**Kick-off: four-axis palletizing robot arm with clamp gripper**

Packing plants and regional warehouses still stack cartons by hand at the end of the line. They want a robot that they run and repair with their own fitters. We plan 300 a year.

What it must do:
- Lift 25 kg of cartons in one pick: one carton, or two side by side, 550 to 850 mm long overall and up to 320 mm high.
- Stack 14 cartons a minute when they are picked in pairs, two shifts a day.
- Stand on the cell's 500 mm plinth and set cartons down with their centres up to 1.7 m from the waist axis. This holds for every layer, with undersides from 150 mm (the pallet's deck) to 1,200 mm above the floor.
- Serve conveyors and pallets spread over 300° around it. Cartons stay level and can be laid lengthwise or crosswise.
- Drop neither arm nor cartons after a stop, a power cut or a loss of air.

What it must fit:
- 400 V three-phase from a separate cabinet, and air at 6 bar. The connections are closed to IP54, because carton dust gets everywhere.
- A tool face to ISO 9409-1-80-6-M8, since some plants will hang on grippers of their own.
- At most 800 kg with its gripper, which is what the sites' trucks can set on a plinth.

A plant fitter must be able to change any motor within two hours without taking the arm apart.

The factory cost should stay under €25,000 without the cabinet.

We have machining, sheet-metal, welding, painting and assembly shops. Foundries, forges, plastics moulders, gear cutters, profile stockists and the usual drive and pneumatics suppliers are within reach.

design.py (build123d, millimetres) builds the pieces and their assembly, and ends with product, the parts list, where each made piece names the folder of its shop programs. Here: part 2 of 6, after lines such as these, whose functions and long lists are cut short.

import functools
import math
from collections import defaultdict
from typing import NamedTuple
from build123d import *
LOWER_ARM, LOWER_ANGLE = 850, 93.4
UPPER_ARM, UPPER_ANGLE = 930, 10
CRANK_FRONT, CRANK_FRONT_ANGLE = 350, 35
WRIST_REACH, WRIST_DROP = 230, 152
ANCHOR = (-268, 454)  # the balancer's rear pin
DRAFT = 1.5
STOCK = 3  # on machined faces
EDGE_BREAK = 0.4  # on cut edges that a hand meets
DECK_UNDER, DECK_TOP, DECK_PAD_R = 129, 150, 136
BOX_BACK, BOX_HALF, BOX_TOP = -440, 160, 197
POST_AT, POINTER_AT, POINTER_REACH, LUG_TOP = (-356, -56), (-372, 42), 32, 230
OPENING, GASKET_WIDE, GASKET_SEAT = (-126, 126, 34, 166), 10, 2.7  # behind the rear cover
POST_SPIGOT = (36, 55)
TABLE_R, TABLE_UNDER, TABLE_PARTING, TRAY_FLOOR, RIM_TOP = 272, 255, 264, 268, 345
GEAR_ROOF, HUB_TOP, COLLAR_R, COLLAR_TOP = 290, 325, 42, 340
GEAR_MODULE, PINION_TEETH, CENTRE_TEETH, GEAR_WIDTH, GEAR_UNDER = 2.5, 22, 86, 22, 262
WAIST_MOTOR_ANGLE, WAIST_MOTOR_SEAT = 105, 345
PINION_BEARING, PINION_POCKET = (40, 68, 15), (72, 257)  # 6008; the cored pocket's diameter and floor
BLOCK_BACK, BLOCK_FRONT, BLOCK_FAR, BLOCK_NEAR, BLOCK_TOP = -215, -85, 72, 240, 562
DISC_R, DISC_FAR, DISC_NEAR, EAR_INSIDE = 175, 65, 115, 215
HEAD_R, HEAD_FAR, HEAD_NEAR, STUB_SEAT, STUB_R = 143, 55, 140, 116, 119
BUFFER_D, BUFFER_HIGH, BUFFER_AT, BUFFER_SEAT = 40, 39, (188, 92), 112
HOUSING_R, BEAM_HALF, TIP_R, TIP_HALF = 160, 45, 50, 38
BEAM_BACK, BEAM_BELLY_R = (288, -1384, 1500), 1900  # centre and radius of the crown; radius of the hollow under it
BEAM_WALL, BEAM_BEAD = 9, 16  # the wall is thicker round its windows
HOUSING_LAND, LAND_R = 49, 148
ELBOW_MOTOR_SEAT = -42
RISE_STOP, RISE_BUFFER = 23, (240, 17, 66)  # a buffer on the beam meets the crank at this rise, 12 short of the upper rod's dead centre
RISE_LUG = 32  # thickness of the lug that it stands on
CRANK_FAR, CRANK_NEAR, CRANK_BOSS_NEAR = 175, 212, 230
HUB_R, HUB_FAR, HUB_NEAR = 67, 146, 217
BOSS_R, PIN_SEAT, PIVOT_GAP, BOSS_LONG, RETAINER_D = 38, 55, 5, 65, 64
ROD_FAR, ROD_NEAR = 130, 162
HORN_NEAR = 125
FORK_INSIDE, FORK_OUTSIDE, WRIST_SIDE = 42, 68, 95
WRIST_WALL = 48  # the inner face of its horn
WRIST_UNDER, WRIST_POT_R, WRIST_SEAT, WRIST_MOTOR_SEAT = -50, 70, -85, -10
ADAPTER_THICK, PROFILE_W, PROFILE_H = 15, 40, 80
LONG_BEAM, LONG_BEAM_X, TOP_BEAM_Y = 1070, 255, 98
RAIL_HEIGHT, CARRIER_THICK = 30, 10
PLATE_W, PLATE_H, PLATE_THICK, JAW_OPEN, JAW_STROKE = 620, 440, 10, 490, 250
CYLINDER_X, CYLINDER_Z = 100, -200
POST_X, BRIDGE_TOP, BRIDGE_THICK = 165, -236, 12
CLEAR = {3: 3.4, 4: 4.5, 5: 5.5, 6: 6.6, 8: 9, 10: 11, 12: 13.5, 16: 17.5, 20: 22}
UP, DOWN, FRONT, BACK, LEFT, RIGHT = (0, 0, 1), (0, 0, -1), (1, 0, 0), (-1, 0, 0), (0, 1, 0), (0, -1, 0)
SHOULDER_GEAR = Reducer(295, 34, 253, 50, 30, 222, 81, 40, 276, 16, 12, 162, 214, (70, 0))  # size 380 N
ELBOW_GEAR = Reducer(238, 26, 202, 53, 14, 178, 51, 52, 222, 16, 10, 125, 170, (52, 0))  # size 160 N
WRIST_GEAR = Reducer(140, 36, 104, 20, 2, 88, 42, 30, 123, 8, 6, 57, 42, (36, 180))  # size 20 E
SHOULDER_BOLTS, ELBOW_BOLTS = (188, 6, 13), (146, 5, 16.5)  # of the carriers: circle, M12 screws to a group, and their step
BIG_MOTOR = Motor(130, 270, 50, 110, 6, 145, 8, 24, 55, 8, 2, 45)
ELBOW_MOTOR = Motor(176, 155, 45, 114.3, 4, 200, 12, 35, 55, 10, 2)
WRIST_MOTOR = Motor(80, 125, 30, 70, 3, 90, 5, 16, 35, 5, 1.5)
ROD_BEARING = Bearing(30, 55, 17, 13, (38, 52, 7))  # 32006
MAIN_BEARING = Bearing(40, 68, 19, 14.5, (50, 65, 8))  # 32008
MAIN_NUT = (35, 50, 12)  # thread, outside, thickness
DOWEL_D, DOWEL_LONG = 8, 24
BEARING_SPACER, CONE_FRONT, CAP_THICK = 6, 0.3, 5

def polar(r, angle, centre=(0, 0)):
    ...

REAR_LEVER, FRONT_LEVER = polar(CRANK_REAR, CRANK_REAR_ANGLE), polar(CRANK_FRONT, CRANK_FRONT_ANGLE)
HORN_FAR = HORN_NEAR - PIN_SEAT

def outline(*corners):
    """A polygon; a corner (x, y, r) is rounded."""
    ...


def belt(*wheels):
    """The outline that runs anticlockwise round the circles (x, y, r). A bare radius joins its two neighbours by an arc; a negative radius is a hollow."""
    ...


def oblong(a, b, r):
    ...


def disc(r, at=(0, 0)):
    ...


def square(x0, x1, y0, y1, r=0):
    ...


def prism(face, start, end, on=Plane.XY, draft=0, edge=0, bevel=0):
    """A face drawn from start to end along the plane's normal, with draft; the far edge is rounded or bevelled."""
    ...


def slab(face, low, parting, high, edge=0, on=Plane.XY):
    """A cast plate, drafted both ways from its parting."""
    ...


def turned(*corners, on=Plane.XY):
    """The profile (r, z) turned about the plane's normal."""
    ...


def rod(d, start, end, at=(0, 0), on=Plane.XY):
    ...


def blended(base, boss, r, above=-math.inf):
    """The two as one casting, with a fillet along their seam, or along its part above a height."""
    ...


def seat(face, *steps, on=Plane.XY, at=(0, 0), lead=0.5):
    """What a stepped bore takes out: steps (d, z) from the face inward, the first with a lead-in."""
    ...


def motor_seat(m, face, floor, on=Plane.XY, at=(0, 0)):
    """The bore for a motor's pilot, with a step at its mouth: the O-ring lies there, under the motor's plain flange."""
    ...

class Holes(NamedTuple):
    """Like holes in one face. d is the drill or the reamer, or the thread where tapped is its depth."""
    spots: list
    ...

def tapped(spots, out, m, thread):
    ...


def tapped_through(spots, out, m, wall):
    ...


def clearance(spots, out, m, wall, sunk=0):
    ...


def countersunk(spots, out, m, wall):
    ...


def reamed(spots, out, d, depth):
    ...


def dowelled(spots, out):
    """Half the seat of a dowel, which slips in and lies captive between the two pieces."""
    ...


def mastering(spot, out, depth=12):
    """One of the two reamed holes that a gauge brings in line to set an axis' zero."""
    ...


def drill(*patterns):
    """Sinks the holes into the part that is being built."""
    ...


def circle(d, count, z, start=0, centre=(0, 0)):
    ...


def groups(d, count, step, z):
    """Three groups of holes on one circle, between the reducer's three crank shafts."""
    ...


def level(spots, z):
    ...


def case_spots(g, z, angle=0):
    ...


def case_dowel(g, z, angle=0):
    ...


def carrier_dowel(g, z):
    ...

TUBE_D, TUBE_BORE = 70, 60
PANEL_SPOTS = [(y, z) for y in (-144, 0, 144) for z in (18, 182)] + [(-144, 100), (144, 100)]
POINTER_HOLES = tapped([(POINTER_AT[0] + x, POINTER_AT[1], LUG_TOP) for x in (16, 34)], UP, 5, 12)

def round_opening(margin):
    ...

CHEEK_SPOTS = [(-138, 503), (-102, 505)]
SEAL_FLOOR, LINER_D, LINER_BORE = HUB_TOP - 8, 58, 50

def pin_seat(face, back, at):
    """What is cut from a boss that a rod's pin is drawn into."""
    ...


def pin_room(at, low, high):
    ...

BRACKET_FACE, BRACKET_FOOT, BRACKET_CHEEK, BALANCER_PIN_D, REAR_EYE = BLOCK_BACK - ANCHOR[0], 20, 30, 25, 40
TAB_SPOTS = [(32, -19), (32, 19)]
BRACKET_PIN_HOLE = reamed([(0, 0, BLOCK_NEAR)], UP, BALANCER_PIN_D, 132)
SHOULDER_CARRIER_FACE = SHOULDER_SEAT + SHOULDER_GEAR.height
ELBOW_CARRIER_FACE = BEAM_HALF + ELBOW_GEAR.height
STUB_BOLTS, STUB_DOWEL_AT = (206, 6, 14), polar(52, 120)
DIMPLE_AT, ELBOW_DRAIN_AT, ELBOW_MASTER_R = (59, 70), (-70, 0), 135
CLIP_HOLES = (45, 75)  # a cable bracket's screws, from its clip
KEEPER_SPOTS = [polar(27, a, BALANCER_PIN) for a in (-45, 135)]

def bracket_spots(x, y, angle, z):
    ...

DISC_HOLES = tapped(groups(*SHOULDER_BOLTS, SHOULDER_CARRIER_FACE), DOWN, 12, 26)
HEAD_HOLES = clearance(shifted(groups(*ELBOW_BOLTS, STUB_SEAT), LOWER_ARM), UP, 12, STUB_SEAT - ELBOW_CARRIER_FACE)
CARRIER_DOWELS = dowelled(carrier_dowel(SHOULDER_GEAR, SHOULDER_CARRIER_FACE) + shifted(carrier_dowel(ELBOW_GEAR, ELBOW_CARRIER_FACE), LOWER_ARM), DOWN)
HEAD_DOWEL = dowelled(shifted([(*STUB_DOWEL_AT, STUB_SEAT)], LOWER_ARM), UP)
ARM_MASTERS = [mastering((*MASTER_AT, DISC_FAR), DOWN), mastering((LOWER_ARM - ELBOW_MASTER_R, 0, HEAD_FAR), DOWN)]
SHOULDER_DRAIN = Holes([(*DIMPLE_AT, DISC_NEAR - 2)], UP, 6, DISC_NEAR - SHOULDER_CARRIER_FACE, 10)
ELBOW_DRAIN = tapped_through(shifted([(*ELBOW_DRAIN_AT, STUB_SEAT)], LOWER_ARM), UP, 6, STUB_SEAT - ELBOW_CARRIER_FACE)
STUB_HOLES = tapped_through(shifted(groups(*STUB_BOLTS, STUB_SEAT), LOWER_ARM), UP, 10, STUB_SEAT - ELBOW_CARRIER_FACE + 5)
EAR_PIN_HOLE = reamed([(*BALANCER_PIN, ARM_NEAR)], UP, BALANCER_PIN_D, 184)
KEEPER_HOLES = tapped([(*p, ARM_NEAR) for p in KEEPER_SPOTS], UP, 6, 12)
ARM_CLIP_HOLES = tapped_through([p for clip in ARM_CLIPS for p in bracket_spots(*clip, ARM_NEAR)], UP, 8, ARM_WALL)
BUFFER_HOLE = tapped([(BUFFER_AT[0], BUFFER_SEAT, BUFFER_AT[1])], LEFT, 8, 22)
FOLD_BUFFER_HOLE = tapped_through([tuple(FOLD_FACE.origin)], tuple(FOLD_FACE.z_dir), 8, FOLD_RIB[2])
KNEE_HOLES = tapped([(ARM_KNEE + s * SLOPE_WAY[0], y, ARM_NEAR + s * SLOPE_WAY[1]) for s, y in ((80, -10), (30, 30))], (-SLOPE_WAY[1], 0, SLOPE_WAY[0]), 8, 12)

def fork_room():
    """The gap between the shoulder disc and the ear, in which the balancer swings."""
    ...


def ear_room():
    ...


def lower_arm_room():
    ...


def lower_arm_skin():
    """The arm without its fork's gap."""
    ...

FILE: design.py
def make_lower_arm():
    with BuildPart() as arm:
        add(lower_arm_skin())
        add([fork_room(), ear_room(), lower_arm_room()], mode=Mode.SUBTRACT)
        add([seat(DISC_FAR, (SHOULDER_GEAR.carrier_d + 0.05, SHOULDER_CARRIER_FACE)), seat(ELBOW_CARRIER_FACE - 5, (ELBOW_GEAR.carrier_d + 0.05, ELBOW_CARRIER_FACE), at=(LOWER_ARM, 0)),
             seat(HEAD_NEAR, (2 * STUB_R + 0.05, STUB_SEAT), at=(LOWER_ARM, 0))], mode=Mode.SUBTRACT)
        drill(DISC_HOLES, HEAD_HOLES, STUB_HOLES, CARRIER_DOWELS, HEAD_DOWEL, *ARM_MASTERS, SHOULDER_DRAIN, ELBOW_DRAIN, EAR_PIN_HOLE, KEEPER_HOLES, ARM_CLIP_HOLES, BUFFER_HOLE, FOLD_BUFFER_HOLE, KNEE_HOLES)
    return arm.part


# ---------------------------------------------------------------- upper arm
BEAM_CLIPS = ((116, 164, -50), (635, 22, 180))  # on the far side
ELBOW_FLOOR, ELBOW_BOSS_R, LAND_BORE_R = BEAM_HALF - ELBOW_GEAR.spigot - 2, 124, 128
HOUSING_HOLES = tapped(case_spots(ELBOW_GEAR, BEAM_HALF), UP, ELBOW_GEAR.screw, 27)
HOUSING_DOWEL = dowelled(case_dowel(ELBOW_GEAR, BEAM_HALF), UP)
HOUSING_MASTER = mastering((0, -ELBOW_MASTER_R, HOUSING_LAND), UP, 19)  # in line with the lower arm's when the two arms are square
ELBOW_MOTOR_HOLES = Holes(circle(ELBOW_MOTOR.circle, 4, ELBOW_MOTOR_SEAT, 45), DOWN, ELBOW_MOTOR.screw, 24, 21)
BEAM_CLIP_HOLES = tapped_through(bracket_spots(*BEAM_CLIPS[1], -BEAM_HALF), DOWN, 8, BEAM_WALL)
ROOT_CLIP_HOLES = tapped(bracket_spots(*BEAM_CLIPS[0], -BEAM_HALF), DOWN, 8, 16)
RISE_BUFFER_HOLE = tapped([RISE_BUFFER], LEFT, 8, 22)
ELBOW_FILL = Holes([(-96, 0, ELBOW_MOTOR_SEAT)], DOWN, 6, ELBOW_FLOOR - ELBOW_MOTOR_SEAT + 1, 10)
RISE_RIB = (26, 22)  # half width and thickness of the rib under the buffer's lug, from the beam's back to its belly
TAPER_FROM = 760  # where the beam begins to narrow
BEAM_WINDOWS = ((530, 615, 24, 20, 1), (240, 290, 30, 26, -1), (760, 800, 6, 18, -1))  # from, to, Y, radius, side


def root_pad():
    return prism(oblong(*[p[:2] for p in ROOT_CLIP_HOLES.spots], 14), 0, -BEAM_HALF, draft=DRAFT)


def beam_tapers(inset=0):
    """Toward its tip the beam narrows to go into the wrist's fork."""
    wide, narrow = BEAM_HALF + 0.5 - inset, TIP_HALF - 1 - inset
    return [prism(outline((TAPER_FROM, s * 60), (TAPER_FROM, s * wide), (860, s * narrow), (1000, s * narrow), (1000, s * 60)), -100, 100, Plane.XZ) for s in (1, -1)]


def upper_arm_room():
    with BuildPart() as room:
        add(slab(belt((0, 0, HOUSING_R - 4 - BEAM_WALL), -BEAM_BELLY_R - BEAM_WALL, (UPPER_ARM - 8, -1, TIP_R - 8 - BEAM_WALL), (*BEAM_BACK[:2], BEAM_BACK[2] - BEAM_WALL)), BEAM_WALL - BEAM_HALF, 0, BEAM_HALF - BEAM_WALL, 6))
        add([rod(2 * HOUSING_R + 2, -60, 60), rod(2 * TIP_R + 4, -60, 60, (UPPER_ARM, 0)), prism(square(UPPER_ARM - 20, 1000, -100, 100), -60, 60), root_pad(), *beam_tapers(BEAM_WALL)], mode=Mode.SUBTRACT)
        add([prism(oblong((a, y), (b, y), r + 22), BEAM_HALF * side, (BEAM_HALF - BEAM_BEAD - 3 * (b > TAPER_FROM)) * side, draft=30) for a, b, y, r, side in BEAM_WINDOWS], mode=Mode.SUBTRACT)
        x, (half, thick) = RISE_BUFFER[0], RISE_RIB
        add(prism(square(x - half - thick / 2, x + half + thick / 2, -HOUSING_R, HOUSING_R), BEAM_HALF, BEAM_HALF - thick, draft=30), mode=Mode.SUBTRACT)
        add([prism(oblong((a, y), (b, y), r), 20 * side, (BEAM_HALF + 10) * side) for a, b, y, r, side in BEAM_WINDOWS])
    return room.part


def elbow_room():
    pilot, spigot, floor = ELBOW_MOTOR.pilot_d / 2 - STOCK, ELBOW_GEAR.spigot_d / 2 - STOCK, ELBOW_FLOOR + STOCK
    return turned((0, ELBOW_MOTOR_SEAT - 10), (pilot, ELBOW_MOTOR_SEAT - 10), (pilot, floor - 18), (86, floor - 18, 6), (86, floor), (spigot, floor), (spigot, BEAM_HALF + 10), (0, BEAM_HALF + 10))


@functools.cache
def upper_arm_skin():
    side = belt((0, 0, HOUSING_R - 4), -BEAM_BELLY_R, (UPPER_ARM - 8, -1, TIP_R - 8), BEAM_BACK)
    with BuildPart() as skin:
        x, y, z = RISE_BUFFER
        lug = prism(square(x - 23, x + 23, y - RISE_LUG, y + 0.6, 6), BEAM_HALF - 2, z + 14, draft=DRAFT, edge=3)
        add(blended(blended(slab(side, -BEAM_HALF, 0, BEAM_HALF, 13), lug, 3).cut(*beam_tapers()), slab(disc(TIP_R, (UPPER_ARM, 0)), -TIP_HALF - STOCK, 0, TIP_HALF + STOCK), 4))
        add(turned((0, -BEAM_HALF - 1), (HOUSING_R - 1, -BEAM_HALF - 1, 5), (HOUSING_R, 0), (HOUSING_R - 1, BEAM_HALF + 1, 5), (LAND_R + 1, BEAM_HALF + 1), (LAND_R, HOUSING_LAND, 1), (126, HOUSING_LAND), (125, BEAM_HALF + STOCK), (0, BEAM_HALF + STOCK)))
        add(root_pad())
        add(turned((0, -60), (146, -60), (143.5, 33, 7), (ELBOW_BOSS_R + 2, 33, 7), (ELBOW_BOSS_R, ELBOW_MOTOR_SEAT - STOCK), (0, ELBOW_MOTOR_SEAT - STOCK)), mode=Mode.SUBTRACT)
    return skin.part


def tip_room():
    return rod(MAIN_BEARING.od - 8, -TIP_HALF - 10, TIP_HALF + 10, (UPPER_ARM, 0))


def make_upper_arm():
    tip = (UPPER_ARM, 0)
    with BuildPart() as arm:
        add(upper_arm_skin())
        add([upper_arm_room(), elbow_room(), tip_room()], mode=Mode.SUBTRACT)
        add([rod(2 * LAND_BORE_R, BEAM_HALF, BEAM_HALF + 5), rod(2 * ELBOW_BOSS_R + 4, ELBOW_MOTOR_SEAT, ELBOW_MOTOR_SEAT - 5), *[rod(2 * TIP_R + 2, s * TIP_HALF, s * (TIP_HALF + 5), tip) for s in (1, -1)]], mode=Mode.SUBTRACT)
        add([seat(BEAM_HALF, (ELBOW_GEAR.spigot_d + 0.05, ELBOW_FLOOR)), *motor_seat(ELBOW_MOTOR, ELBOW_MOTOR_SEAT, ELBOW_FLOOR),
             *[seat(s * TIP_HALF, (MAIN_BEARING.od - 0.06, s * BEARING_SPACER), at=tip) for s in (1, -1)]], mode=Mode.SUBTRACT)
        drill(HOUSING_HOLES, HOUSING_DOWEL, HOUSING_MASTER, ELBOW_MOTOR_HOLES, BEAM_CLIP_HOLES, ROOT_CLIP_HOLES, RISE_BUFFER_HOLE, ELBOW_FILL)
    return arm.part


# ---------------------------------------------------------------- crank and rods
CRANK_CLIP = (176, 212, -62)
CRANK_POCKETS = (((-116, 40, 8), (-122, 112, 8), (-205, 122, 8), (-205, 92, 8)), ((52, 72, 8), (90, 62, 8), (150, 120, 8), (130, 145, 8), (46, 116, 8)))
CRANK_RIM, CRANK_SUNK, CRANK_CLIP_SEAT = 12, 3, 230  # its near face is sunk inside a rim, as far as the seat of the cable's bracket
CRANK_CAP_CIRCLE, ROD_CAP_CIRCLE = 96, 65
CRANK_CAP_HOLES = tapped(circle(CRANK_CAP_CIRCLE, 4, HUB_NEAR, 45), UP, 5, 11)
CRANK_CLIP_HOLES = tapped(bracket_spots(*CRANK_CLIP, CRANK_NEAR), UP, 8, 12)
CRANK_TOOLING = Holes([(-225, 122, CRANK_NEAR), (240, 172, CRANK_NEAR)], UP, 6.6, CRANK_NEAR - CRANK_FAR + 1)  # hold the casting on the machine


def pivot_levels(b):
    """A pivot's stack, from the closed end of its housing: seal, first cone's back, shoulder, spacer, second cup's end, second cone's back."""
    cone = 3 + b.seal[2] + 1
    spacer = cone + b.width
    return 3, cone, spacer - b.cup, spacer, spacer + BEARING_SPACER + b.cup, spacer + BEARING_SPACER + b.width


def pivot_bore(b, closed, opened, at):
    """The bore of a housing with two bearings and a seal, cut from its open end."""
    way, (seal, _, shoulder, *_) = math.copysign(1, opened - closed), pivot_levels(b)
    return seat(opened, (b.od, closed + way * shoulder), (b.seal[1], closed + way * seal), (b.seal[0] + 5, closed - way * 4), at=at)


def crank_panel(plate):
    with BuildSketch() as panel:
        add(Face(plate.outer_wire().offset_2d(-CRANK_RIM)))
        add([disc(HUB_R + CRANK_RIM), disc(BOSS_R + CRANK_RIM, REAR_LEVER), Rot(0, 0, CRANK_FRONT_ANGLE) * square(CRANK_CLIP_SEAT, 2 * CRANK_FRONT, -100, 100)], mode=Mode.SUBTRACT)
        fillet(panel.vertices(), 7)
    return panel.face()


@functools.cache
def crank_skin():
    rear, front, middle = REAR_LEVER, FRONT_LEVER, (CRANK_FAR + CRANK_NEAR) / 2
    plate = belt((0, 0, HUB_R - 3), -430, (*front, BOSS_R - 5), -640, (*rear, BOSS_R - 5), -900)
    window = belt((-92, 80, 14), -100, (20, 86, 13), 140)
    body = blended(slab(plate, CRANK_FAR + 1, middle, CRANK_NEAR, 7), slab(disc(HUB_R), HUB_FAR, middle, HUB_NEAR + STOCK), 4)
    for at in (rear, front):
        body = blended(body, slab(disc(BOSS_R, at), CRANK_FAR - STOCK, middle, CRANK_BOSS_NEAR + STOCK), 4)
    with BuildPart() as skin:
        add(body)
        add(prism(crank_panel(plate), CRANK_NEAR + CRANK_SUNK, CRANK_NEAR - CRANK_SUNK, bevel=CRANK_SUNK + 1), mode=Mode.SUBTRACT)
        add([prism(window, middle, CRANK_NEAR + 1, draft=-6), prism(window, middle, CRANK_FAR, draft=-6)], mode=Mode.SUBTRACT)
        add([prism(outline(*corners), CRANK_FAR, CRANK_FAR + 17, draft=8, edge=3) for corners in CRANK_POCKETS], mode=Mode.SUBTRACT)
        x, y, z = RISE_BUFFER
        add(Rot(0, 0, RISE_STOP) * prism(square(x - 24, x + 24, y + BUFFER_HIGH - 2.9, y + BUFFER_HIGH + 32, 7), CRANK_FAR + 9, z - 16, draft=DRAFT, edge=2))  # the buffer's lug
    return skin.part


def crank_rooms():
    return [rod(MAIN_BEARING.seal[0] - 1, HUB_FAR - 10, HUB_NEAR + 10), *[rod(ROD_BEARING.bore - 2 * STOCK, CRANK_FAR - 10, CRANK_BOSS_NEAR + 10, at) for at in (REAR_LEVER, FRONT_LEVER)]]


def make_crank():
    with BuildPart() as crank:
        add(crank_skin())
        add(crank_rooms(), mode=Mode.SUBTRACT)
        add([rod(2 * HUB_R + 4, HUB_NEAR, HUB_NEAR + 5), pivot_bore(MAIN_BEARING, HUB_FAR, HUB_NEAR, (0, 0))], mode=Mode.SUBTRACT)
        for at in (REAR_LEVER, FRONT_LEVER):
            add(pin_seat(CRANK_FAR, CRANK_BOSS_NEAR, at), mode=Mode.SUBTRACT)
        drill(CRANK_CAP_HOLES, CRANK_CLIP_HOLES, CRANK_TOOLING)
    return crank.part


ROD_MIDDLE = (ROD_FAR + ROD_NEAR) / 2
OUTER_BOSS = (HORN_NEAR + PIVOT_GAP, HORN_NEAR + PIVOT_GAP + BOSS_LONG)  # closed end, open end: at the turntable and at the wrist
INNER_BOSS = (CRANK_FAR - PIVOT_GAP, CRANK_FAR - PIVOT_GAP - BOSS_LONG)  # at the crank
ROD_BOW, ROD_INSIDE_R, ROD_OUTSIDE_R = 82, 1200, 1090
UPPER_ROD_HALF = 27
UPPER_ROD_POCKETS, UPPER_ROD_POCKET = (110, 365, 620), 200  # where each begins, and its length
ROD_TOOLING = Holes([(x, 43, ROD_NEAR - 9) for x in (130, LOWER_ARM - 130)], UP, 6.6, 14)  # hold the bowed rod on the machine


def rod_cap_holes(outer_x, inner_x):
    return tapped(circle(ROD_CAP_CIRCLE, 3, OUTER_BOSS[1], 60, (outer_x, 0)), UP, 4, 9), tapped(circle(ROD_CAP_CIRCLE, 3, INNER_BOSS[1], 60, (inner_x, 0)), DOWN, 4, 9)


def with_eyes(shank, outer_x, inner_x):
    shank = blended(shank, slab(disc(BOSS_R + 1, (outer_x, 0)), OUTER_BOSS[0] - 0.5, ROD_MIDDLE, OUTER_BOSS[1] + STOCK), 8)
    return blended(shank, slab(disc(BOSS_R + 1, (inner_x, 0)), INNER_BOSS[1] - STOCK, ROD_MIDDLE, INNER_BOSS[0] + STOCK), 8)


def rod_rooms(*ends):
    return [rod(ROD_BEARING.seal[0] - 1, INNER_BOSS[1] - 10, OUTER_BOSS[1] + 10, (x, 0)) for x in ends]


def machine_rod(outer_x, inner_x):
    add(rod_rooms(outer_x, inner_x), mode=Mode.SUBTRACT)
    add([rod(2 * BOSS_R + 6, z, z + way, (x, 0)) for x, z, way in ((outer_x, OUTER_BOSS[1], 5), (inner_x, INNER_BOSS[0], 5), (inner_x, INNER_BOSS[1], -5))], mode=Mode.SUBTRACT)
    add([pivot_bore(ROD_BEARING, *OUTER_BOSS, (outer_x, 0)), pivot_bore(ROD_BEARING, *INNER_BOSS, (inner_x, 0))], mode=Mode.SUBTRACT)
    drill(*rod_cap_holes(outer_x, inner_x))


def bowed(start, end, half):
    """A strip with round ends along the rear rod's bow, between two distances from its lower eye."""
    r = (LOWER_ARM ** 2 / 4 + ROD_BOW ** 2) / (2 * ROD_BOW)
    with BuildSketch() as strip:
        SlotArc(Edge.make_three_point_arc(*[(x, ROD_BOW - r + math.sqrt(r * r - (x - LOWER_ARM / 2) ** 2)) for x in (start, (start + end) / 2, end)]), 2 * half)
    face = strip.face()
    return face if face.normal_at().Z > 0 else -face


@functools.cache
def rear_rod_skin():
    with BuildPart() as skin:
        add(with_eyes(slab(belt((0, 0, BOSS_R - 3), -ROD_INSIDE_R, (LOWER_ARM, 0, BOSS_R - 3), ROD_OUTSIDE_R), ROD_FAR + 1, ROD_MIDDLE, ROD_NEAR, 6), 0, LOWER_ARM))
        for start, end in ((105, 365), (485, 745)):
            add([prism(bowed(start, end, 26), ROD_NEAR + 1, ROD_NEAR - 9, draft=12, edge=3), prism(bowed(start, end, 26), ROD_FAR, ROD_FAR + 10, draft=12, edge=3)], mode=Mode.SUBTRACT)
        add(prism(disc(13, (LOWER_ARM / 2, ROD_BOW)), ROD_NEAR + 1, ROD_NEAR - 3, draft=30), mode=Mode.SUBTRACT)
    return skin.part


def make_rear_rod():
    with BuildPart() as link:
        add(rear_rod_skin())
        machine_rod(0, LOWER_ARM)
        drill(ROD_TOOLING)
    return link.part


@functools.cache
def upper_rod_skin():
    w = UPPER_ROD_HALF
    side = belt((0, 0, BOSS_R - 3), (80, -w - 120, -120), (UPPER_ARM - 80, -w - 120, -120), (UPPER_ARM, 0, BOSS_R - 3), (UPPER_ARM - 80, w + 120, -120), (80, w + 120, -120))
    with BuildPart() as skin:
        add(with_eyes(slab(side, ROD_FAR + 1, ROD_MIDDLE, ROD_NEAR + 4, 12), UPPER_ARM, 0))
        add([prism(oblong((x, 0), (x + UPPER_ROD_POCKET, 0), 13), ROD_FAR, ROD_FAR + 12, draft=12, edge=3) for x in UPPER_ROD_POCKETS], mode=Mode.SUBTRACT)
    return skin.part


def make_upper_rod():
    with BuildPart() as link:
        add(upper_rod_skin())
        machine_rod(UPPER_ARM, 0)
    return link.part


# ---------------------------------------------------------------- wrist, built about its pivot: X forward, Y up
WRIST_AXIS = Plane((WRIST_REACH, 0, 0), (1, 0, 0), (0, 1, 0))
WRIST_CLIP = (95, -22, 0)
WRIST_SHAFT_HEAD, WRIST_PAD = 50, 42  # the motor's seat reaches this far from its axis, and runs out on the far side


def about_wrist_axis(spots):
    return [(WRIST_REACH + x, z, -y) for x, y, z in spots]


def into_pot(angle, z):
    """A spot on the pot's wall, and the way out there."""
    x, y = polar(1, angle)
    return (WRIST_REACH + WRIST_POT_R * x, z, -WRIST_POT_R * y), (x, 0, -y)


POT_HOLES = tapped(about_wrist_axis(case_spots(WRIST_GEAR, WRIST_SEAT)), RIGHT, WRIST_GEAR.screw, 20)
POT_DOWEL = dowelled(about_wrist_axis(case_dowel(WRIST_GEAR, WRIST_SEAT)), RIGHT)
POT_MASTER = mastering(*into_pot(90, WRIST_SEAT + 13))
WRIST_MOTOR_HOLES = tapped(about_wrist_axis(circle(WRIST_MOTOR.circle, 4, WRIST_MOTOR_SEAT, 45)), LEFT, 5, 15)
WRIST_CLIP_HOLES = tapped(bracket_spots(*WRIST_CLIP, -WRIST_POT_R - 2), DOWN, 8, 16)
WRIST_FILL = Holes([into_pot(45, -58)[0]], into_pot(45, -58)[1], 6, WRIST_POT_R - 43, 12)


def wrist_room():
    floor = WRIST_SEAT + WRIST_GEAR.spigot - 1
    return turned((0, WRIST_SEAT - 10), (49, WRIST_SEAT - 10), (49, floor), (44, floor), (44, -34, 6), (32, -34), (32, WRIST_MOTOR_SEAT + 10), (0, WRIST_MOTOR_SEAT + 10), on=WRIST_AXIS)


def wrist_hollows():
    """The horn's window, which widens toward the motor, and the pocket in the platform."""
    window = outline((78, 8, 5), (206, 8, 5), (206, 82, 5))
    return [prism(window, WRIST_SIDE + 1, WRIST_WALL - 5, draft=-12), prism(square(80 - WRIST_REACH, -62, -38, 50, 10), 0, WRIST_UNDER + 14, WRIST_AXIS, 3, 5)]


def boss_room():
    """The hole of the rod's pin, and the hollow behind it in which its retainer lies."""
    return pin_room(FRONT_LEVER, HORN_FAR, HORN_NEAR).fuse(prism(disc(RETAINER_D / 2 - 1, FRONT_LEVER), WRIST_WALL - 10, HORN_FAR - STOCK, draft=DRAFT))


@functools.cache
def wrist_skin():
    """The fork, the platform of the flange's drive with its pot, and the horn, which stands beside the motor."""
    side = belt((0, 0, TIP_R - 1), (268, WRIST_UNDER + 11, 10), (334, 112, -50), (*FRONT_LEVER, BOSS_R - 1), -290)
    with BuildPart() as flare:
        add(Pos(*FRONT_LEVER) * turned((0, WRIST_SIDE - 8), (125, WRIST_SIDE - 8), (125, WRIST_SIDE - 2), (70, WRIST_SIDE + 3, 100), (BOSS_R - 6, HORN_NEAR - 4), (0, HORN_NEAR - 4)))
        add(prism(Face(side.outer_wire().offset_2d(-2)), WRIST_SIDE - 10, HORN_NEAR, draft=12), mode=Mode.INTERSECT)
    with BuildPart() as wall:
        add([prism(side, WRIST_WALL, WRIST_SIDE, draft=DRAFT, edge=6), flare.part])
        add(prism(outline((-70, FORK_OUTSIDE - 2), (22, FORK_OUTSIDE - 2), (100, WRIST_SIDE + 0.5), (100, 120), (-70, 120)), -300, 100, Plane.XZ), mode=Mode.SUBTRACT)
    with BuildPart() as platform:
        add(slab(square(40, WRIST_REACH + 2 * WRIST_POT_R, WRIST_UNDER + 0.5, WRIST_MOTOR_SEAT + STOCK + 1), -WRIST_POT_R - 9, 0, WRIST_POT_R + 9))
        add(prism(belt((70 - WRIST_REACH, -WRIST_POT_R + 6, 8), (0, 0, WRIST_POT_R + 2), (70 - WRIST_REACH, WRIST_POT_R - 6, 8)), WRIST_UNDER - 5, 5, WRIST_AXIS), mode=Mode.INTERSECT)
    with BuildPart() as skin:
        cheek = belt((0, 0, TIP_R + 0.3), (110, WRIST_UNDER + 8, 8), (84, 0, 7), (52, 44, 8))
        add([prism(cheek, s * (FORK_INSIDE + 2), s * (FORK_OUTSIDE + STOCK), draft=DRAFT) for s in (1, -1)])
        add([rod(WRIST_SHAFT_HEAD - 2, STOCK - FORK_INSIDE, -FORK_OUTSIDE), platform.part, rod(2 * WRIST_POT_R, WRIST_SEAT - STOCK, WRIST_UNDER + 5, on=WRIST_AXIS)])
        add([wall.part, prism(disc(BOSS_R + 2, FRONT_LEVER), WRIST_WALL - 2, HORN_NEAR + STOCK, draft=DRAFT)])
    return skin.part


def make_wrist():
    with BuildPart() as wrist:
        add(wrist_skin())
        add([wrist_room(), boss_room(), *wrist_hollows(), rod(MAIN_BEARING.bore - 2 * STOCK, -100, 100)], mode=Mode.SUBTRACT)
        add([rod(2 * WRIST_POT_R + 4, WRIST_SEAT - 5, WRIST_SEAT, on=WRIST_AXIS), prism(square(WRIST_REACH - WRIST_PAD - 10, WRIST_REACH + 90, WRIST_MOTOR_SEAT, WRIST_MOTOR_SEAT + 24, 10), -90, WRIST_PAD),
             rod(WRIST_SHAFT_HEAD, -FORK_INSIDE, 0), rod(66, FORK_OUTSIDE, FORK_OUTSIDE + 15), rod(66, -FORK_OUTSIDE, -FORK_OUTSIDE - 5)], mode=Mode.SUBTRACT)
        add([seat(WRIST_SEAT, (WRIST_GEAR.spigot_d + 0.05, WRIST_SEAT + WRIST_GEAR.spigot + 2), on=WRIST_AXIS), *motor_seat(WRIST_MOTOR, WRIST_MOTOR_SEAT, -36, WRIST_AXIS),
             seat(FORK_OUTSIDE, (WRIST_SHAFT_HEAD, 0)), seat(-FORK_OUTSIDE, (MAIN_BEARING.bore, 0))], mode=Mode.SUBTRACT)
        add([rod(2 * BOSS_R + 4, HORN_NEAR, HORN_NEAR + 5, FRONT_LEVER), rod(RETAINER_D + 1, 0, HORN_FAR, FRONT_LEVER), seat(HORN_NEAR, (ROD_BEARING.bore, HORN_FAR), at=FRONT_LEVER)], mode=Mode.SUBTRACT)
        drill(POT_HOLES, POT_DOWEL, POT_MASTER, WRIST_MOTOR_HOLES, WRIST_CLIP_HOLES, WRIST_FILL)
    return wrist.part


# ---------------------------------------------------------------- turned pieces of the arm
FINE = 1.5  # pitch of the lock nuts
SHAFT_FIT = -0.02  # g6; the cones slip on too, and are clamped end to end
GEAR_BORE, GEAR_CIRCLE, SET_SCREW_AT = 90, 106, 30
GEAR_HOLES = clearance(circle(GEAR_CIRCLE, 6, GEAR_WIDTH), UP, 6, GEAR_WIDTH, 9)
PINION_UNDER, PINION_WIDE, PINION_LONG, PINION_COLLAR, PINION_SEAT = GEAR_UNDER - 2, GEAR_WIDTH + 4, 58, 48, 32  # its bearing stands on the collar, at the seat's height
PINION_WEB, PINION_RELIEF = WAIST_MOTOR_SEAT - BIG_MOTOR.shaft - PINION_UNDER, (32, 4)  # the bore's floor, and the relief in which the keyway ends
PINION_FIT, CIRCLIP = 0.01, (37.5, 1.85, 1.75)  # k5; DIN 471 40: groove, its width, the ring's thickness
PINION_HOLE = clearance([(0, 0, 0)], DOWN, 8, PINION_WEB, 9)
KEY_HEIGHT, BACKLASH = {10: 8, 8: 7, 5: 5}, 0.1
HOLD_ACROSS, HOLD_DEEP = 10, 8  # the hexagon by which a pin or shaft is held while it is drawn tight


def spun(*corners, holes=()):
    """A turned piece from its profile (r, z)."""
    with BuildPart() as piece:
        with BuildSketch(Plane.XZ):
            Polygon(*corners, align=None)
        revolve(axis=Axis.Z)
        if holes:
            drill(*holes)
    return piece.part


def ring_profile(bore, od, low, high, edge=0.5):
    a, b = bore / 2, od / 2
    return [(a, low), (b - edge, low), (b, low + edge), (b, high - edge), (b - edge, high), (a, high)]


def ring(*sizes):
    return spun(*ring_profile(*sizes))


def tube_profile():
    top, r, inside = SEAL_FLOOR + 3 - DECK_TOP, TUBE_D / 2, TUBE_BORE / 2
    return [(inside, -22), (r - 1, -22), (r + 0.045, -20), (r + 0.045, 0), (r + 2, 0), (r + 2, 4), (r, 6), (r, top - 3), (r - 1, top), (inside + 2, top), (inside, top - 4)]


def make_cable_tube():
    return spun(*tube_profile())


def liner_profile():
    """It turns with the table inside the cable tube, so that the harness never rubs on steel."""
    a, b, low = LINER_BORE / 2, LINER_D / 2, DECK_UNDER - 4
    return [(a + 3, low), (b, low), (b, COLLAR_TOP), (a + 3, COLLAR_TOP), (a + 1, COLLAR_TOP - 2), (a, COLLAR_TOP - 6), (a, low + 6), (a + 1, low + 2)]


def make_tube_liner():
    return spun(*liner_profile())

def gear_teeth(teeth):
    """An involute spur gear's outline, with a tooth on +x."""
    pitch, edges = GEAR_MODULE * teeth / 2, []
    base, root, tip = pitch * math.cos(math.radians(20)), pitch - 1.25 * GEAR_MODULE, pitch + GEAR_MODULE
    involute = lambda r: math.tan(math.acos(base / r)) - math.acos(base / r)
    half = lambda r: math.degrees((math.pi * GEAR_MODULE / 2 - BACKLASH) / (2 * pitch) + involute(pitch) - involute(max(r, base)))
    start = max(root, base)
    for k in range(teeth):
        a = 360 * k / teeth
        for side in (-1, 1):
            edges.append(Edge.make_three_point_arc(*[polar(r, a + side * half(r)) for r in (start, (start + tip) / 2, tip)]))
            if start > root:
                edges.append(Edge.make_line(polar(root, a + side * half(root)), polar(start, a + side * half(root))))
        edges += [Edge.make_line(polar(tip, a - half(tip)), polar(tip, a + half(tip))), Edge.make_line(polar(root, a + half(root)), polar(root, a + 360 / teeth - half(root)))]
    return Face(Wire(edges))


def keyway_top(motor):
    return motor.shaft_d / 2 + KEY_HEIGHT[motor.key] / 2 - 0.2


def keyway(motor, low, high):
    return prism(square(0, keyway_top(motor), -motor.key / 2, motor.key / 2), low, high)


def make_centre_gear():
    with BuildPart() as gear:
        extrude(gear_teeth(CENTRE_TEETH), GEAR_WIDTH, dir=UP)
        add(seat(GEAR_WIDTH, (GEAR_BORE, -1)), mode=Mode.SUBTRACT)
        drill(GEAR_HOLES)
    return gear.part


def pinion_hub():
    """From the teeth up: the collar, the bearing's seat, the circlip's groove, and the relieved end."""
    d, _, wide = PINION_BEARING
    collar, journal, end, groove, clip = PINION_COLLAR / 2, (d + PINION_FIT) / 2, d / 2 - 0.1, CIRCLIP[0] / 2, PINION_SEAT + wide
    return [(collar, PINION_WIDE), (collar, PINION_SEAT), (journal, PINION_SEAT), (journal, clip), (groove, clip), (groove, clip + CIRCLIP[1]), (end, clip + CIRCLIP[1]), (end, PINION_LONG - 1), (end - 1, PINION_LONG)]


def make_waist_pinion():
    """A bearing beside its teeth takes their force, and a screw draws its web against the end of the motor's shaft."""
    relief, wide = PINION_RELIEF
    with BuildPart() as pinion:
        extrude(gear_teeth(PINION_TEETH), PINION_WIDE, dir=UP)
        add(turned((0, PINION_WIDE), *pinion_hub(), (0, PINION_LONG)))
        add([seat(PINION_LONG, (BIG_MOTOR.shaft_d, PINION_WEB + wide), (relief, PINION_WEB)), keyway(BIG_MOTOR, PINION_WEB + 1, PINION_LONG + 1)], mode=Mode.SUBTRACT)
        drill(PINION_HOLE)
    return pinion.part


def journal(start, end):
    """A profile from a collar outward: the seat of two main bearings, and the lock nut's thread behind its relief."""
    r, t, top = (MAIN_BEARING.bore + SHAFT_FIT) / 2, MAIN_NUT[0] / 2, end + MAIN_NUT[2] + 1
    return [(r, start), (r, end - 4.5), (r - 0.5, end - 4), (t - 1.2, end - 4), (t - 1.2, end - 1), (t, end - 1), (t, top - 1), (t - 1, top), (0, top)]


def hold_hole(profile):
    return Holes([(0, 0, profile[-1][1])], UP, HOLD_ACROSS + 0.2, HOLD_DEEP + 1)


def held_shaft(profile, *holes):
    """A turned piece with a hexagon socket in its upper end."""
    with BuildPart() as shaft:
        add(spun(*profile, holes=[hold_hole(profile), *holes]))
        add(socket(HOLD_ACROSS, profile[-1][1], HOLD_DEEP), mode=Mode.SUBTRACT)
    return shaft.part


ROD_LEVELS = [PIVOT_GAP + z for z in pivot_levels(ROD_BEARING)]
CRANK_LEVELS = [HUB_FAR + z for z in pivot_levels(MAIN_BEARING)]
STUB_FLANGE, STUB_PLAY = 20, 0.15
PIN_END_HOLE = tapped([(0, 0, 1 - PIN_SEAT)], DOWN, 10, 24)
RETAINER_HOLE = countersunk([(0, 0, 7)], UP, 10, 7)
STUB_OUTER_HOLES = clearance(groups(*STUB_BOLTS, STUB_SEAT + STUB_FLANGE), UP, 10, STUB_FLANGE, 11)
STUB_INNER_HOLES = clearance(groups(*ELBOW_BOLTS, STUB_SEAT + STUB_FLANGE), UP, 12, STUB_FLANGE, 13)
STUB_DRAIN_WAY = Holes([(*ELBOW_DRAIN_AT, STUB_SEAT + STUB_FLANGE)], UP, CLEAR[12], STUB_FLANGE + 1)
STUB_DOWEL = dowelled([(*STUB_DOWEL_AT, STUB_SEAT)], DOWN)
ROD_SLEEVE = (ROD_BEARING.bore + 0.05, ROD_BEARING.seal[0], 0, ROD_LEVELS[1])


def rod_pin_profile():
    """The retainer's screw draws the head against both cones, their spacer and the sleeve, and these against the boss."""
    r, head, cone = (ROD_BEARING.bore + SHAFT_FIT) / 2, ROD_BEARING.seal[0] / 2, ROD_LEVELS[5]
    return [(0, 1 - PIN_SEAT), (r - 2, 1 - PIN_SEAT), (r, 4 - PIN_SEAT), (r, cone), (head, cone), (head, cone + 7), (head - 1, cone + 8), (0, cone + 8)]


def make_rod_pin():
    return held_shaft(rod_pin_profile(), PIN_END_HOLE)


def make_rod_sleeve():
    return ring(*ROD_SLEEVE)


def retainer_profile():
    return [(0, 0), (RETAINER_D / 2, 0), (RETAINER_D / 2, 5), (RETAINER_D / 2 - 2, 7), (0, 7)]


def make_pin_retainer():
    return spun(*retainer_profile(), holes=[RETAINER_HOLE])


def spacer_sizes(b):
    return b.od - 8, b.od - 0.1, 0, BEARING_SPACER


def make_rod_spacer():
    return ring(*spacer_sizes(ROD_BEARING))


def make_main_spacer():
    return ring(*spacer_sizes(MAIN_BEARING))


def cone_spacer_profile(b, cups_apart, flange):
    """Its length sets the preload, so that nut or screw can be drawn tight; its flange centres it until the shaft comes."""
    a, r, h = b.bore / 2 + 0.025, b.bore / 2 + 2.5, cups_apart / 2 + CONE_FRONT
    return [(a + 0.5, -h), (r, -h), (r, -1), (flange / 2, -1), (flange / 2, 1), (r, 1), (r, h), (a + 0.5, h), (a, h - 0.5), (a, 0.5 - h)]


ROD_CONE_SPACER = (ROD_BEARING, BEARING_SPACER, spacer_sizes(ROD_BEARING)[0] - 1)
CRANK_CONE_SPACER = (MAIN_BEARING, BEARING_SPACER, spacer_sizes(MAIN_BEARING)[0] - 1)
CONE_SPACER = (MAIN_BEARING, 2 * BEARING_SPACER, spacer_sizes(MAIN_BEARING)[0] - 2)  # of the wrist


def make_rod_cone_spacer():
    return spun(*cone_spacer_profile(*ROD_CONE_SPACER))


def make_crank_cone_spacer():
    return spun(*cone_spacer_profile(*CRANK_CONE_SPACER))


def make_cone_spacer():
    return spun(*cone_spacer_profile(*CONE_SPACER))


def cap_profile(b, d, reach):
    """A closed cap, whose spigot reaches in past the cage and clamps the bearings' cups."""
    r, inside = b.od / 2 - 0.05, b.od / 2 - 1.5
    return [(0, 0), (inside, 0), (inside, -reach), (r - 0.3, -reach), (r, 0.3 - reach), (r, 0), (d / 2, 0), (d / 2, CAP_THICK - 0.5), (d / 2 - 0.5, CAP_THICK), (0, CAP_THICK)]


ROD_CAP = (ROD_BEARING, 2 * BOSS_R + 1, PIVOT_GAP + BOSS_LONG - ROD_LEVELS[4])
CRANK_CAP = (MAIN_BEARING, 118, HUB_NEAR - CRANK_LEVELS[4])
ROD_CAP_SINKS = countersunk(circle(ROD_CAP_CIRCLE, 3, CAP_THICK, 60), UP, 4, CAP_THICK)
CRANK_CAP_SINKS = countersunk(circle(CRANK_CAP_CIRCLE, 4, CAP_THICK, 45), UP, 5, CAP_THICK)
ROD_CAP_PORT = tapped_through([(0, 0, CAP_THICK)], UP, 6, CAP_THICK)  # for grease


def make_rod_cap():
    return spun(*cap_profile(*ROD_CAP), holes=[ROD_CAP_SINKS, ROD_CAP_PORT])


def make_crank_cap():
    return spun(*cap_profile(*CRANK_CAP), holes=[CRANK_CAP_SINKS])


def stub_profile():
    top, collar, cone, nut = STUB_SEAT + STUB_FLANGE, MAIN_BEARING.seal[0] / 2, CRANK_LEVELS[1], CRANK_LEVELS[5]
    r = STUB_R - STUB_PLAY / 2
    return [(0, STUB_SEAT), (r - 1, STUB_SEAT), (r, STUB_SEAT + 1), (r, top - 1), (r - 1, top), (collar + 6, top), (collar, top + 6), (collar, cone - 1.5), (collar - 0.5, cone), *journal(cone, nut)]


def make_crank_stub():
    return spun(*stub_profile(), holes=[STUB_OUTER_HOLES, STUB_INNER_HOLES, STUB_DRAIN_WAY, STUB_DOWEL])


WRIST_CONE = BEARING_SPACER + MAIN_BEARING.width  # the cones' backs, each side of the arm's middle
WRIST_SLEEVE = (MAIN_BEARING.bore + 0.05, WRIST_SHAFT_HEAD, WRIST_CONE, FORK_INSIDE)
WRIST_SEAL = (WRIST_SHAFT_HEAD, MAIN_BEARING.od, 8)


def wrist_shaft_profile():
    r = (WRIST_SHAFT_HEAD + SHAFT_FIT) / 2
    return [(0, -FORK_OUTSIDE), (r - 1, -FORK_OUTSIDE), (r, 1 - FORK_OUTSIDE), (r, -WRIST_CONE - 2), (r - 0.8, -WRIST_CONE), *journal(-WRIST_CONE, FORK_OUTSIDE)]


def make_wrist_shaft():
    return held_shaft(wrist_shaft_profile())


def make_wrist_sleeve():
    return ring(*WRIST_SLEEVE)


# The tool flange's face is that of ISO 9409-1-80-6-M8: register 100 h8, pilot 50 H7, six M8 and one pin hole 8 H7 on a circle of 80
FLANGE_D, FLANGE_REGISTER, FLANGE_FACE, FLANGE_PILOT, FLANGE_CIRCLE, FLANGE_CARRIER_CIRCLE = 128, 100, -5, 50, 80, 72
FLANGE_THICK = WRIST_DROP + WRIST_SEAT - WRIST_GEAR.height
FLANGE_CARRIER_SPOTS = [polar(FLANGE_CARRIER_CIRCLE / 2, a) for a in (60, 120, 240, 300)]
FLANGE_SINKS = clearance(level(FLANGE_CARRIER_SPOTS, FLANGE_FACE), DOWN, 10, FLANGE_THICK - FLANGE_FACE, 11)
FLANGE_HOLES = tapped(circle(FLANGE_CIRCLE, 6, FLANGE_FACE, 30), DOWN, 8, 17)
FLANGE_PIN_HOLE = reamed([(FLANGE_CIRCLE / 2, 0, FLANGE_FACE)], DOWN, 8, 10)
FLANGE_DOWEL = dowelled(carrier_dowel(WRIST_GEAR, FLANGE_THICK), UP)
FLANGE_MASTER = mastering((0, FLANGE_D / 2, 17), LEFT)
FLANGE_DRAIN = [Holes([(FLANGE_D / 2, 0, 15)], FRONT, 6, FLANGE_D / 2 - 16, 10), Holes([(15, 0, FLANGE_THICK)], UP, 6, 11)]


def flange_profile():
    r, top, register, pilot, lip, face = FLANGE_D / 2, FLANGE_THICK + 3, FLANGE_REGISTER / 2 - 0.02, FLANGE_PILOT / 2, WRIST_GEAR.carrier_d / 2 + 0.025, FLANGE_FACE
    return [(0, face + 6), (pilot, face + 6), (pilot, face + 0.5), (pilot + 0.5, face), (register - 0.5, face), (register, face + 0.5), (register, 1), (r - 1, 1), (r, 2), (r, top - 1), (r - 1, top),
            (lip + 0.5, top), (lip, top - 0.5), (lip, FLANGE_THICK), (0, FLANGE_THICK)]


def make_tool_flange():
    return spun(*flange_profile(), holes=[FLANGE_SINKS, FLANGE_HOLES, FLANGE_PIN_HOLE, FLANGE_DOWEL, FLANGE_MASTER, *FLANGE_DRAIN])


def bar_profile(d, long, edge=1):
    return [(0, 0), (d / 2 - edge, 0), (d / 2, edge), (d / 2, long - edge), (d / 2 - edge, long), (0, long)]


FRONT_PIN = (BALANCER_PIN_D + SHAFT_FIT, EAR_PIN_HOLE.depth - 0.2)
REAR_PIN = (BALANCER_PIN_D + SHAFT_FIT, BRACKET_PIN_HOLE.depth - 0.2)
PULLER_HOLE = tapped([(0, 0, 0)], DOWN, 8, 16)  # a screw in it draws the pin out of its blind bore
STOP_POST = (42, 52)
STOP_POST_HOLE = clearance([(0, 0, STOP_POST[1])], UP, 8, STOP_POST[1] + POST_SPIGOT[1], 10)


def make_front_pin():
    return spun(*bar_profile(*FRONT_PIN), holes=[PULLER_HOLE])


def make_rear_pin():
    return spun(*bar_profile(*REAR_PIN), holes=[PULLER_HOLE])


def post_profile():
    """Hardened and tempered. Its spigot takes the blow in the base's socket; the screw only keeps it there."""
    r, top, spigot, low = STOP_POST[0] / 2, STOP_POST[1], (POST_SPIGOT[0] - 0.1) / 2, -POST_SPIGOT[1]
    return [(0, low), (spigot - 1, low), (spigot, low + 1), (spigot, 0), (r, 0), (r, top - 2), (r - 2, top), (0, top)]


def make_stop_post():
    return spun(*post_profile(), holes=[STOP_POST_HOLE])


# ---------------------------------------------------------------- plates and fittings of the arm
def plate(face, thick, windows=(), holes=()):
    """A flat piece with its windows and holes."""
    with BuildPart() as piece:
        extrude(face, thick, dir=UP)
        for window in windows:
            extrude(window, thick, dir=UP, mode=Mode.SUBTRACT)
        if holes:
            drill(*holes)
    return piece.part


def eyes(m, spots):
    """Cut clearance holes for screws of this size."""
    return [disc(CLEAR[m] / 2, p[:2]) for p in spots]


def grid(at, x, y):
    return [(at[0] + a * x / 2, at[1] + b * y / 2) for a in (-1, 1) for b in (-1, 1)]


COVER_THICK, LID_THICK = 4, 3
GASKET_THICK, LID_GASKET_THICK, LID_GAP, LID_SPACER_D = 4, 3, 2, 7  # both foams are squeezed by a third; the lid is drawn down on four spacers
CONNECTOR_AT, CONNECTOR, CONNECTOR_SCREWS = (102, 104), (43, 120), (32, 130)  # heavy-duty connector, size 24 B
LID_AT, LID, LID_SCREWS, LID_WINDOW, AIR_AT = (-71, 146), (128, 60), (116, 46), (50, 19), (-112, 52)
EARTH_AT = (40, 56)
BOARD_AT, BOARD, BOARD_SCREWS, BOARD_STAND = (-19, 0), (56, 32), (48, 24), 6
CELL_AT, CELL_SCREWS, CELL = (31, 0), [(31, -14), (31, 14)], (14.5, 25)
COVER_FACE = square(-BOX_HALF + 2, BOX_HALF - 2, 5, BOX_TOP - 3, 6)
LID_FACE, LID_OPENING = square(-LID[0] / 2, LID[0] / 2, -LID[1] / 2, LID[1] / 2, 3), square(-LID_WINDOW[0], LID_WINDOW[0], -LID_WINDOW[1], LID_WINDOW[1], 3)
COVER = (COVER_FACE, COVER_THICK, [square(CONNECTOR_AT[0] - 17.5, CONNECTOR_AT[0] + 17.5, CONNECTOR_AT[1] - 56, CONNECTOR_AT[1] + 56, 3), Pos(*LID_AT) * LID_OPENING, *eyes(6, PANEL_SPOTS)],
         [tapped_through(level(grid(CONNECTOR_AT, *CONNECTOR_SCREWS) + grid(LID_AT, *LID_SCREWS), COVER_THICK), UP, 4, COVER_THICK), tapped_through([(*EARTH_AT, COVER_THICK)], UP, 6, COVER_THICK), Holes([(*AIR_AT, COVER_THICK)], UP, 14, 9, 7, fine=1)])
GASKET = (round_opening(GASKET_WIDE - 1), GASKET_THICK, [round_opening(0)], [])
LID_GASKET = (LID_FACE, LID_GASKET_THICK, [LID_OPENING, *[disc(LID_SPACER_D / 2, p) for p in grid((0, 0), *LID_SCREWS)]], [])
BATTERY_LID = (LID_FACE, LID_THICK, eyes(4, grid((0, 0), *LID_SCREWS)) + eyes(3, grid(BOARD_AT, *BOARD_SCREWS) + CELL_SCREWS), [])
BATTERY_BOARD = (square(-BOARD[0] / 2, BOARD[0] / 2, -BOARD[1] / 2, BOARD[1] / 2), 1.6, [disc(1.6, p) for p in grid((0, 0), *BOARD_SCREWS)], [])
CHEEK_THICK, OUTLET_AT, OUTLET_LUG, OUTLET_NOSE, SLEEVE_D = 6, (-20, 390), 5, 49, 32
SLEEVE_GRIP = SLEEVE_D / 2 - 0.3  # the outlet's long screws pinch the sleeve against the cheek plate
OUTLET_ROUND, NOTCH_LEAN = 1.8, 4  # half the wall; the mould's halves shut on each other along the notch's sides
GROMMET = (40, 48)  # groove, outside
OUTLET_REAR, OUTLET_FRONT = [(-81, -17), (-81, 17)], [(109.5, -23), (109.5, 23)]
CHEEK = (outline((-305, ANCHOR[1], 22), (-230, 386, 6), (-218, 386, 3), (-218, RIM_TOP + 1, 4), (130, RIM_TOP + 1, 4), (122, 410, 20), (-50, BLOCK_TOP, 260), (-218, BLOCK_TOP, 6), (-218, 522, 3), (-230, 522, 6)), CHEEK_THICK,
         [disc(GROMMET[0] / 2, OUTLET_AT), *eyes(6, CHEEK_SPOTS), *eyes(8, [(ANCHOR[0] + x, ANCHOR[1] + z) for x, z in TAB_SPOTS])],
         [tapped_through([(OUTLET_AT[0] + x, OUTLET_AT[1] + z, CHEEK_THICK) for x, z in OUTLET_REAR + OUTLET_FRONT], UP, 5, CHEEK_THICK)])
BRACKET_THICK, CLIP_HEIGHT = 8, 26
CABLE_BRACKET = (square(-15, CLIP_HOLES[1] + 15, -16, 16, 4), BRACKET_THICK, eyes(8, [(s, 0) for s in CLIP_HOLES]), [tapped_through([(0, 0, BRACKET_THICK)], UP, 8, BRACKET_THICK)])
KEEPER = (oblong(*KEEPER_SPOTS, 17), BRACKET_THICK, eyes(6, KEEPER_SPOTS), [])
POINTER_BLOCK, POINTER_D, POINTER_RISE, POINTER_BEND = (-12, 44, 20, 20), 6, 50, 9
POINTER_BLOCK_HOLES = [clearance([(p[0] - POINTER_AT[0], 0, POINTER_BLOCK[3]) for p in POINTER_HOLES.spots], UP, 5, POINTER_BLOCK[3], 5.5), tapped([(0, 0, POINTER_BLOCK[3])], UP, 6, 12)]


def make_rear_cover():
    return plate(*COVER)


def make_cover_gasket():
    return plate(*GASKET)


def make_lid_gasket():
    return plate(*LID_GASKET)


def make_battery_lid():
    return plate(*BATTERY_LID)


def make_battery_board():
    return plate(*BATTERY_BOARD)


def make_cheek_plate():
    with BuildPart() as cheek:
        add(plate(*CHEEK))
        chamfer([edge for face in cheek.faces().filter_by(Plane.XY) for edge in face.outer_wire().edges()], EDGE_BREAK)
    return cheek.part


def make_cable_bracket():
    return plate(*CABLE_BRACKET)


def make_pin_keeper():
    return plate(*KEEPER)


def make_pointer_block():
    start, end, wide, high = POINTER_BLOCK
    return plate(square(start, end, -wide / 2, wide / 2), high, holes=POINTER_BLOCK_HOLES)


def make_pointer():
    with BuildPart() as pointer:
        with BuildLine(Plane.XZ):
            FilletPolyline((0, -10), (0, POINTER_RISE), (POINTER_REACH, POINTER_RISE), radius=POINTER_BEND)
        with BuildSketch(Plane.XY.offset(-10)):
            Circle(POINTER_D / 2)
        sweep()
    return pointer.part


def outlet_shell(plan, side):
    """A drafted block under a stepped roof with rounded edges."""
    walls, roof = prism(plan, 0, 54, draft=1), prism(side, -31, 31, Plane.XZ)
    with BuildPart() as shell:
        add(walls)
        add(roof, mode=Mode.INTERSECT)
        fillet([edge for edge in new_edges(walls, roof, combined=shell.part) if edge.center().Z > 1], OUTLET_ROUND)
    return shell.part


def outlet_room():
    """The hollow of the outlet, with the notch in which the sleeve lies and the holes of its front screws."""
    with BuildSketch() as plan:
        add(square(-64, 112.5, -26, 26))
        add([disc(5.7, p) for p in OUTLET_FRONT], mode=Mode.SUBTRACT)
        fillet(plan.vertices().filter_by(lambda v: v.X > 0), OUTLET_ROUND + 1)
    foot = SLEEVE_GRIP - 1 + (SLEEVE_GRIP + 2) * math.tan(math.radians(NOTCH_LEAN))
    with BuildPart() as room:
        add(outlet_shell(plan.face(), outline((-63.9, -2), (114, -2), (114, OUTLET_NOSE - 3.5), (27, OUTLET_NOSE - 3.5, 3), (25, 49.5, 2.5), (-32, 49.5, 2.5))))
        add(prism(belt((0, SLEEVE_GRIP, SLEEVE_GRIP), (-foot, -2, 1), (foot, -2, 1)), 90, 124, Plane.YZ))
        add([prism(disc(3.4, p), -1, OUTLET_NOSE, draft=0.7) for p in OUTLET_FRONT])
    return room.part


def make_cable_outlet():
    """The dark block in which the harness turns forward and enters its sleeve."""
    with BuildPart() as outlet:
        add(outlet_shell(square(-92, 116, -29.5, 29.5, 6.5), outline((-95, -1), (120, -1), (120, OUTLET_NOSE), (30, OUTLET_NOSE, 2), (28, 53, 3), (-34, 53, 4), (-64.5, OUTLET_LUG, 2), (-95, OUTLET_LUG))))
        add(outlet_room(), mode=Mode.SUBTRACT)
        drill(clearance(level(OUTLET_REAR, OUTLET_LUG), UP, 5, OUTLET_LUG))
    return outlet.part


# ---------------------------------------------------------------- clamp
SLOT, LIP, SLOT_DEEP, PROFILE_CORE = 8.2, 4.5, 12.2, 6.8  # 40 x 80 profile, slot 8
TOP_BEAM_Z = -ADAPTER_THICK - PROFILE_H / 2
LONG_BEAM_Z = TOP_BEAM_Z - PROFILE_H
RAIL_Z = LONG_BEAM_Z - PROFILE_H / 2
PLATE_TOP = RAIL_Z - RAIL_HEIGHT - CARRIER_THICK
TOP_BEAM, END_BEAM, END_BEAM_Y = 2 * LONG_BEAM_X + PROFILE_W, 2 * LONG_BEAM_X - PROFILE_W, (LONG_BEAM - PROFILE_W) / 2
CELLS = (-PROFILE_H / 4, PROFILE_H / 4)
LONG_BEAM_HOLES = clearance([(s * END_BEAM_Y, PROFILE_W / 2, z) for s in (-1, 1) for z in CELLS], LEFT, 8, PROFILE_W)
END_BEAM_HOLES = [tapped([(s * END_BEAM / 2, 0, z) for z in CELLS], (s, 0, 0), 8, 24) for s in (-1, 1)]
BEAM_WASHER = 3  # wide enough to bridge the slot and bear on the profile's solid corners


def profile_corners():
    """The extrusion's outline and its middle hollow."""
    w, h, c = PROFILE_W / 2, PROFILE_H / 2, PROFILE_H / 4
    groove = [(-SLOT / 2, 0), (-SLOT / 2, LIP), (-10, LIP), (-10, 6.5), (-4.3, SLOT_DEEP), (4.3, SLOT_DEEP), (10, 6.5), (10, LIP), (SLOT / 2, LIP), (SLOT / 2, 0)]
    half = [(w - 1.5, -h), (w, 1.5 - h), *[(w - deep, z + along) for z in (-c, c) for along, deep in groove], (w, h - 1.5), (w - 1.5, h), *[(-along, h - deep) for along, deep in groove]]
    hollow = [(17, -7), (17, 7), (12.5, 7), (5.5, 13.5), (-5.5, 13.5), (-12.5, 7)]
    return [side + [(-y, -z) for y, z in side] for side in (half, hollow)]


def beam(long, holes=()):
    rim, hollow = profile_corners()
    with BuildPart() as piece:
        with BuildSketch(Plane.YZ):
            Polygon(*rim, align=None)
            Polygon(*hollow, align=None, mode=Mode.SUBTRACT)
            with Locations(*[(0, z) for z in CELLS]):
                Circle(PROFILE_CORE / 2, mode=Mode.SUBTRACT)
        extrude(amount=long / 2, both=True)
        if holes:
            drill(*holes)
    return piece.part


def make_long_beam():
    return beam(LONG_BEAM, [LONG_BEAM_HOLES])


def make_top_beam():
    return beam(TOP_BEAM)


def make_end_beam():
    return beam(END_BEAM, END_BEAM_HOLES)


ADAPTER = (430, 230)
ADAPTER_SPOTS, POST_SPOTS = grid((0, 0), 380, 2 * TOP_BEAM_Y), [(-POST_X, 0), (POST_X, 0)]
HUB_BOX_AT, HUB_BOX_HALF = (-190, 32), 44
HUB_BOX_SCREWS = [(HUB_BOX_AT[0], HUB_BOX_AT[1] + s * (HUB_BOX_HALF + 6)) for s in (-1, 1)]
ADAPTER_FLOOR = ADAPTER_THICK + FLANGE_FACE  # of the recess that takes the flange's register
ADAPTER_HOLES = [clearance(level(FLANGE_HOLES.spots, ADAPTER_FLOOR), UP, 8, ADAPTER_FLOOR), reamed(level(FLANGE_PIN_HOLE.spots, ADAPTER_FLOOR), UP, DOWEL_D - 0.03, ADAPTER_FLOOR + 2),
                 clearance(level(ADAPTER_SPOTS, ADAPTER_THICK), UP, 8, ADAPTER_THICK), clearance(level(POST_SPOTS, ADAPTER_THICK), UP, 10, ADAPTER_THICK), tapped(level(HUB_BOX_SCREWS, ADAPTER_THICK), UP, 4, 9)]


def make_adapter_plate():
    with BuildPart() as adapter:
        Box(*ADAPTER, ADAPTER_THICK, align=(Align.CENTER, Align.CENTER, Align.MIN))
        add(seat(ADAPTER_THICK, (FLANGE_REGISTER + 0.05, ADAPTER_FLOOR)), mode=Mode.SUBTRACT)
        drill(*ADAPTER_HOLES)
    return adapter.part


# The clamp plate lies with its inner face on z = 0 and its lower edge on y = 0.
PAD_SPOTS = [(x, y) for x in (-285, -205, -118, 0, 118, 205, 285) for y in (13, 146, 266)]
GUSSET_ROWS, GUSSET_TOP, GUSSET_THICK = (20, 64, 108), (26, 50), 12
PUSH_AT = (CYLINDER_X, PLATE_H + CYLINDER_Z - PLATE_TOP)
BUSH_COLLAR = 1
LEVER_TOP = BRIDGE_TOP - BRIDGE_THICK - BUSH_COLLAR
LINK_BLOCK, HOOK_BLOCK, CYLINDER_LUG = (30, 25, 45), (20, 40, 36), (20, 40, 58)  # wide, high, and out from the plate
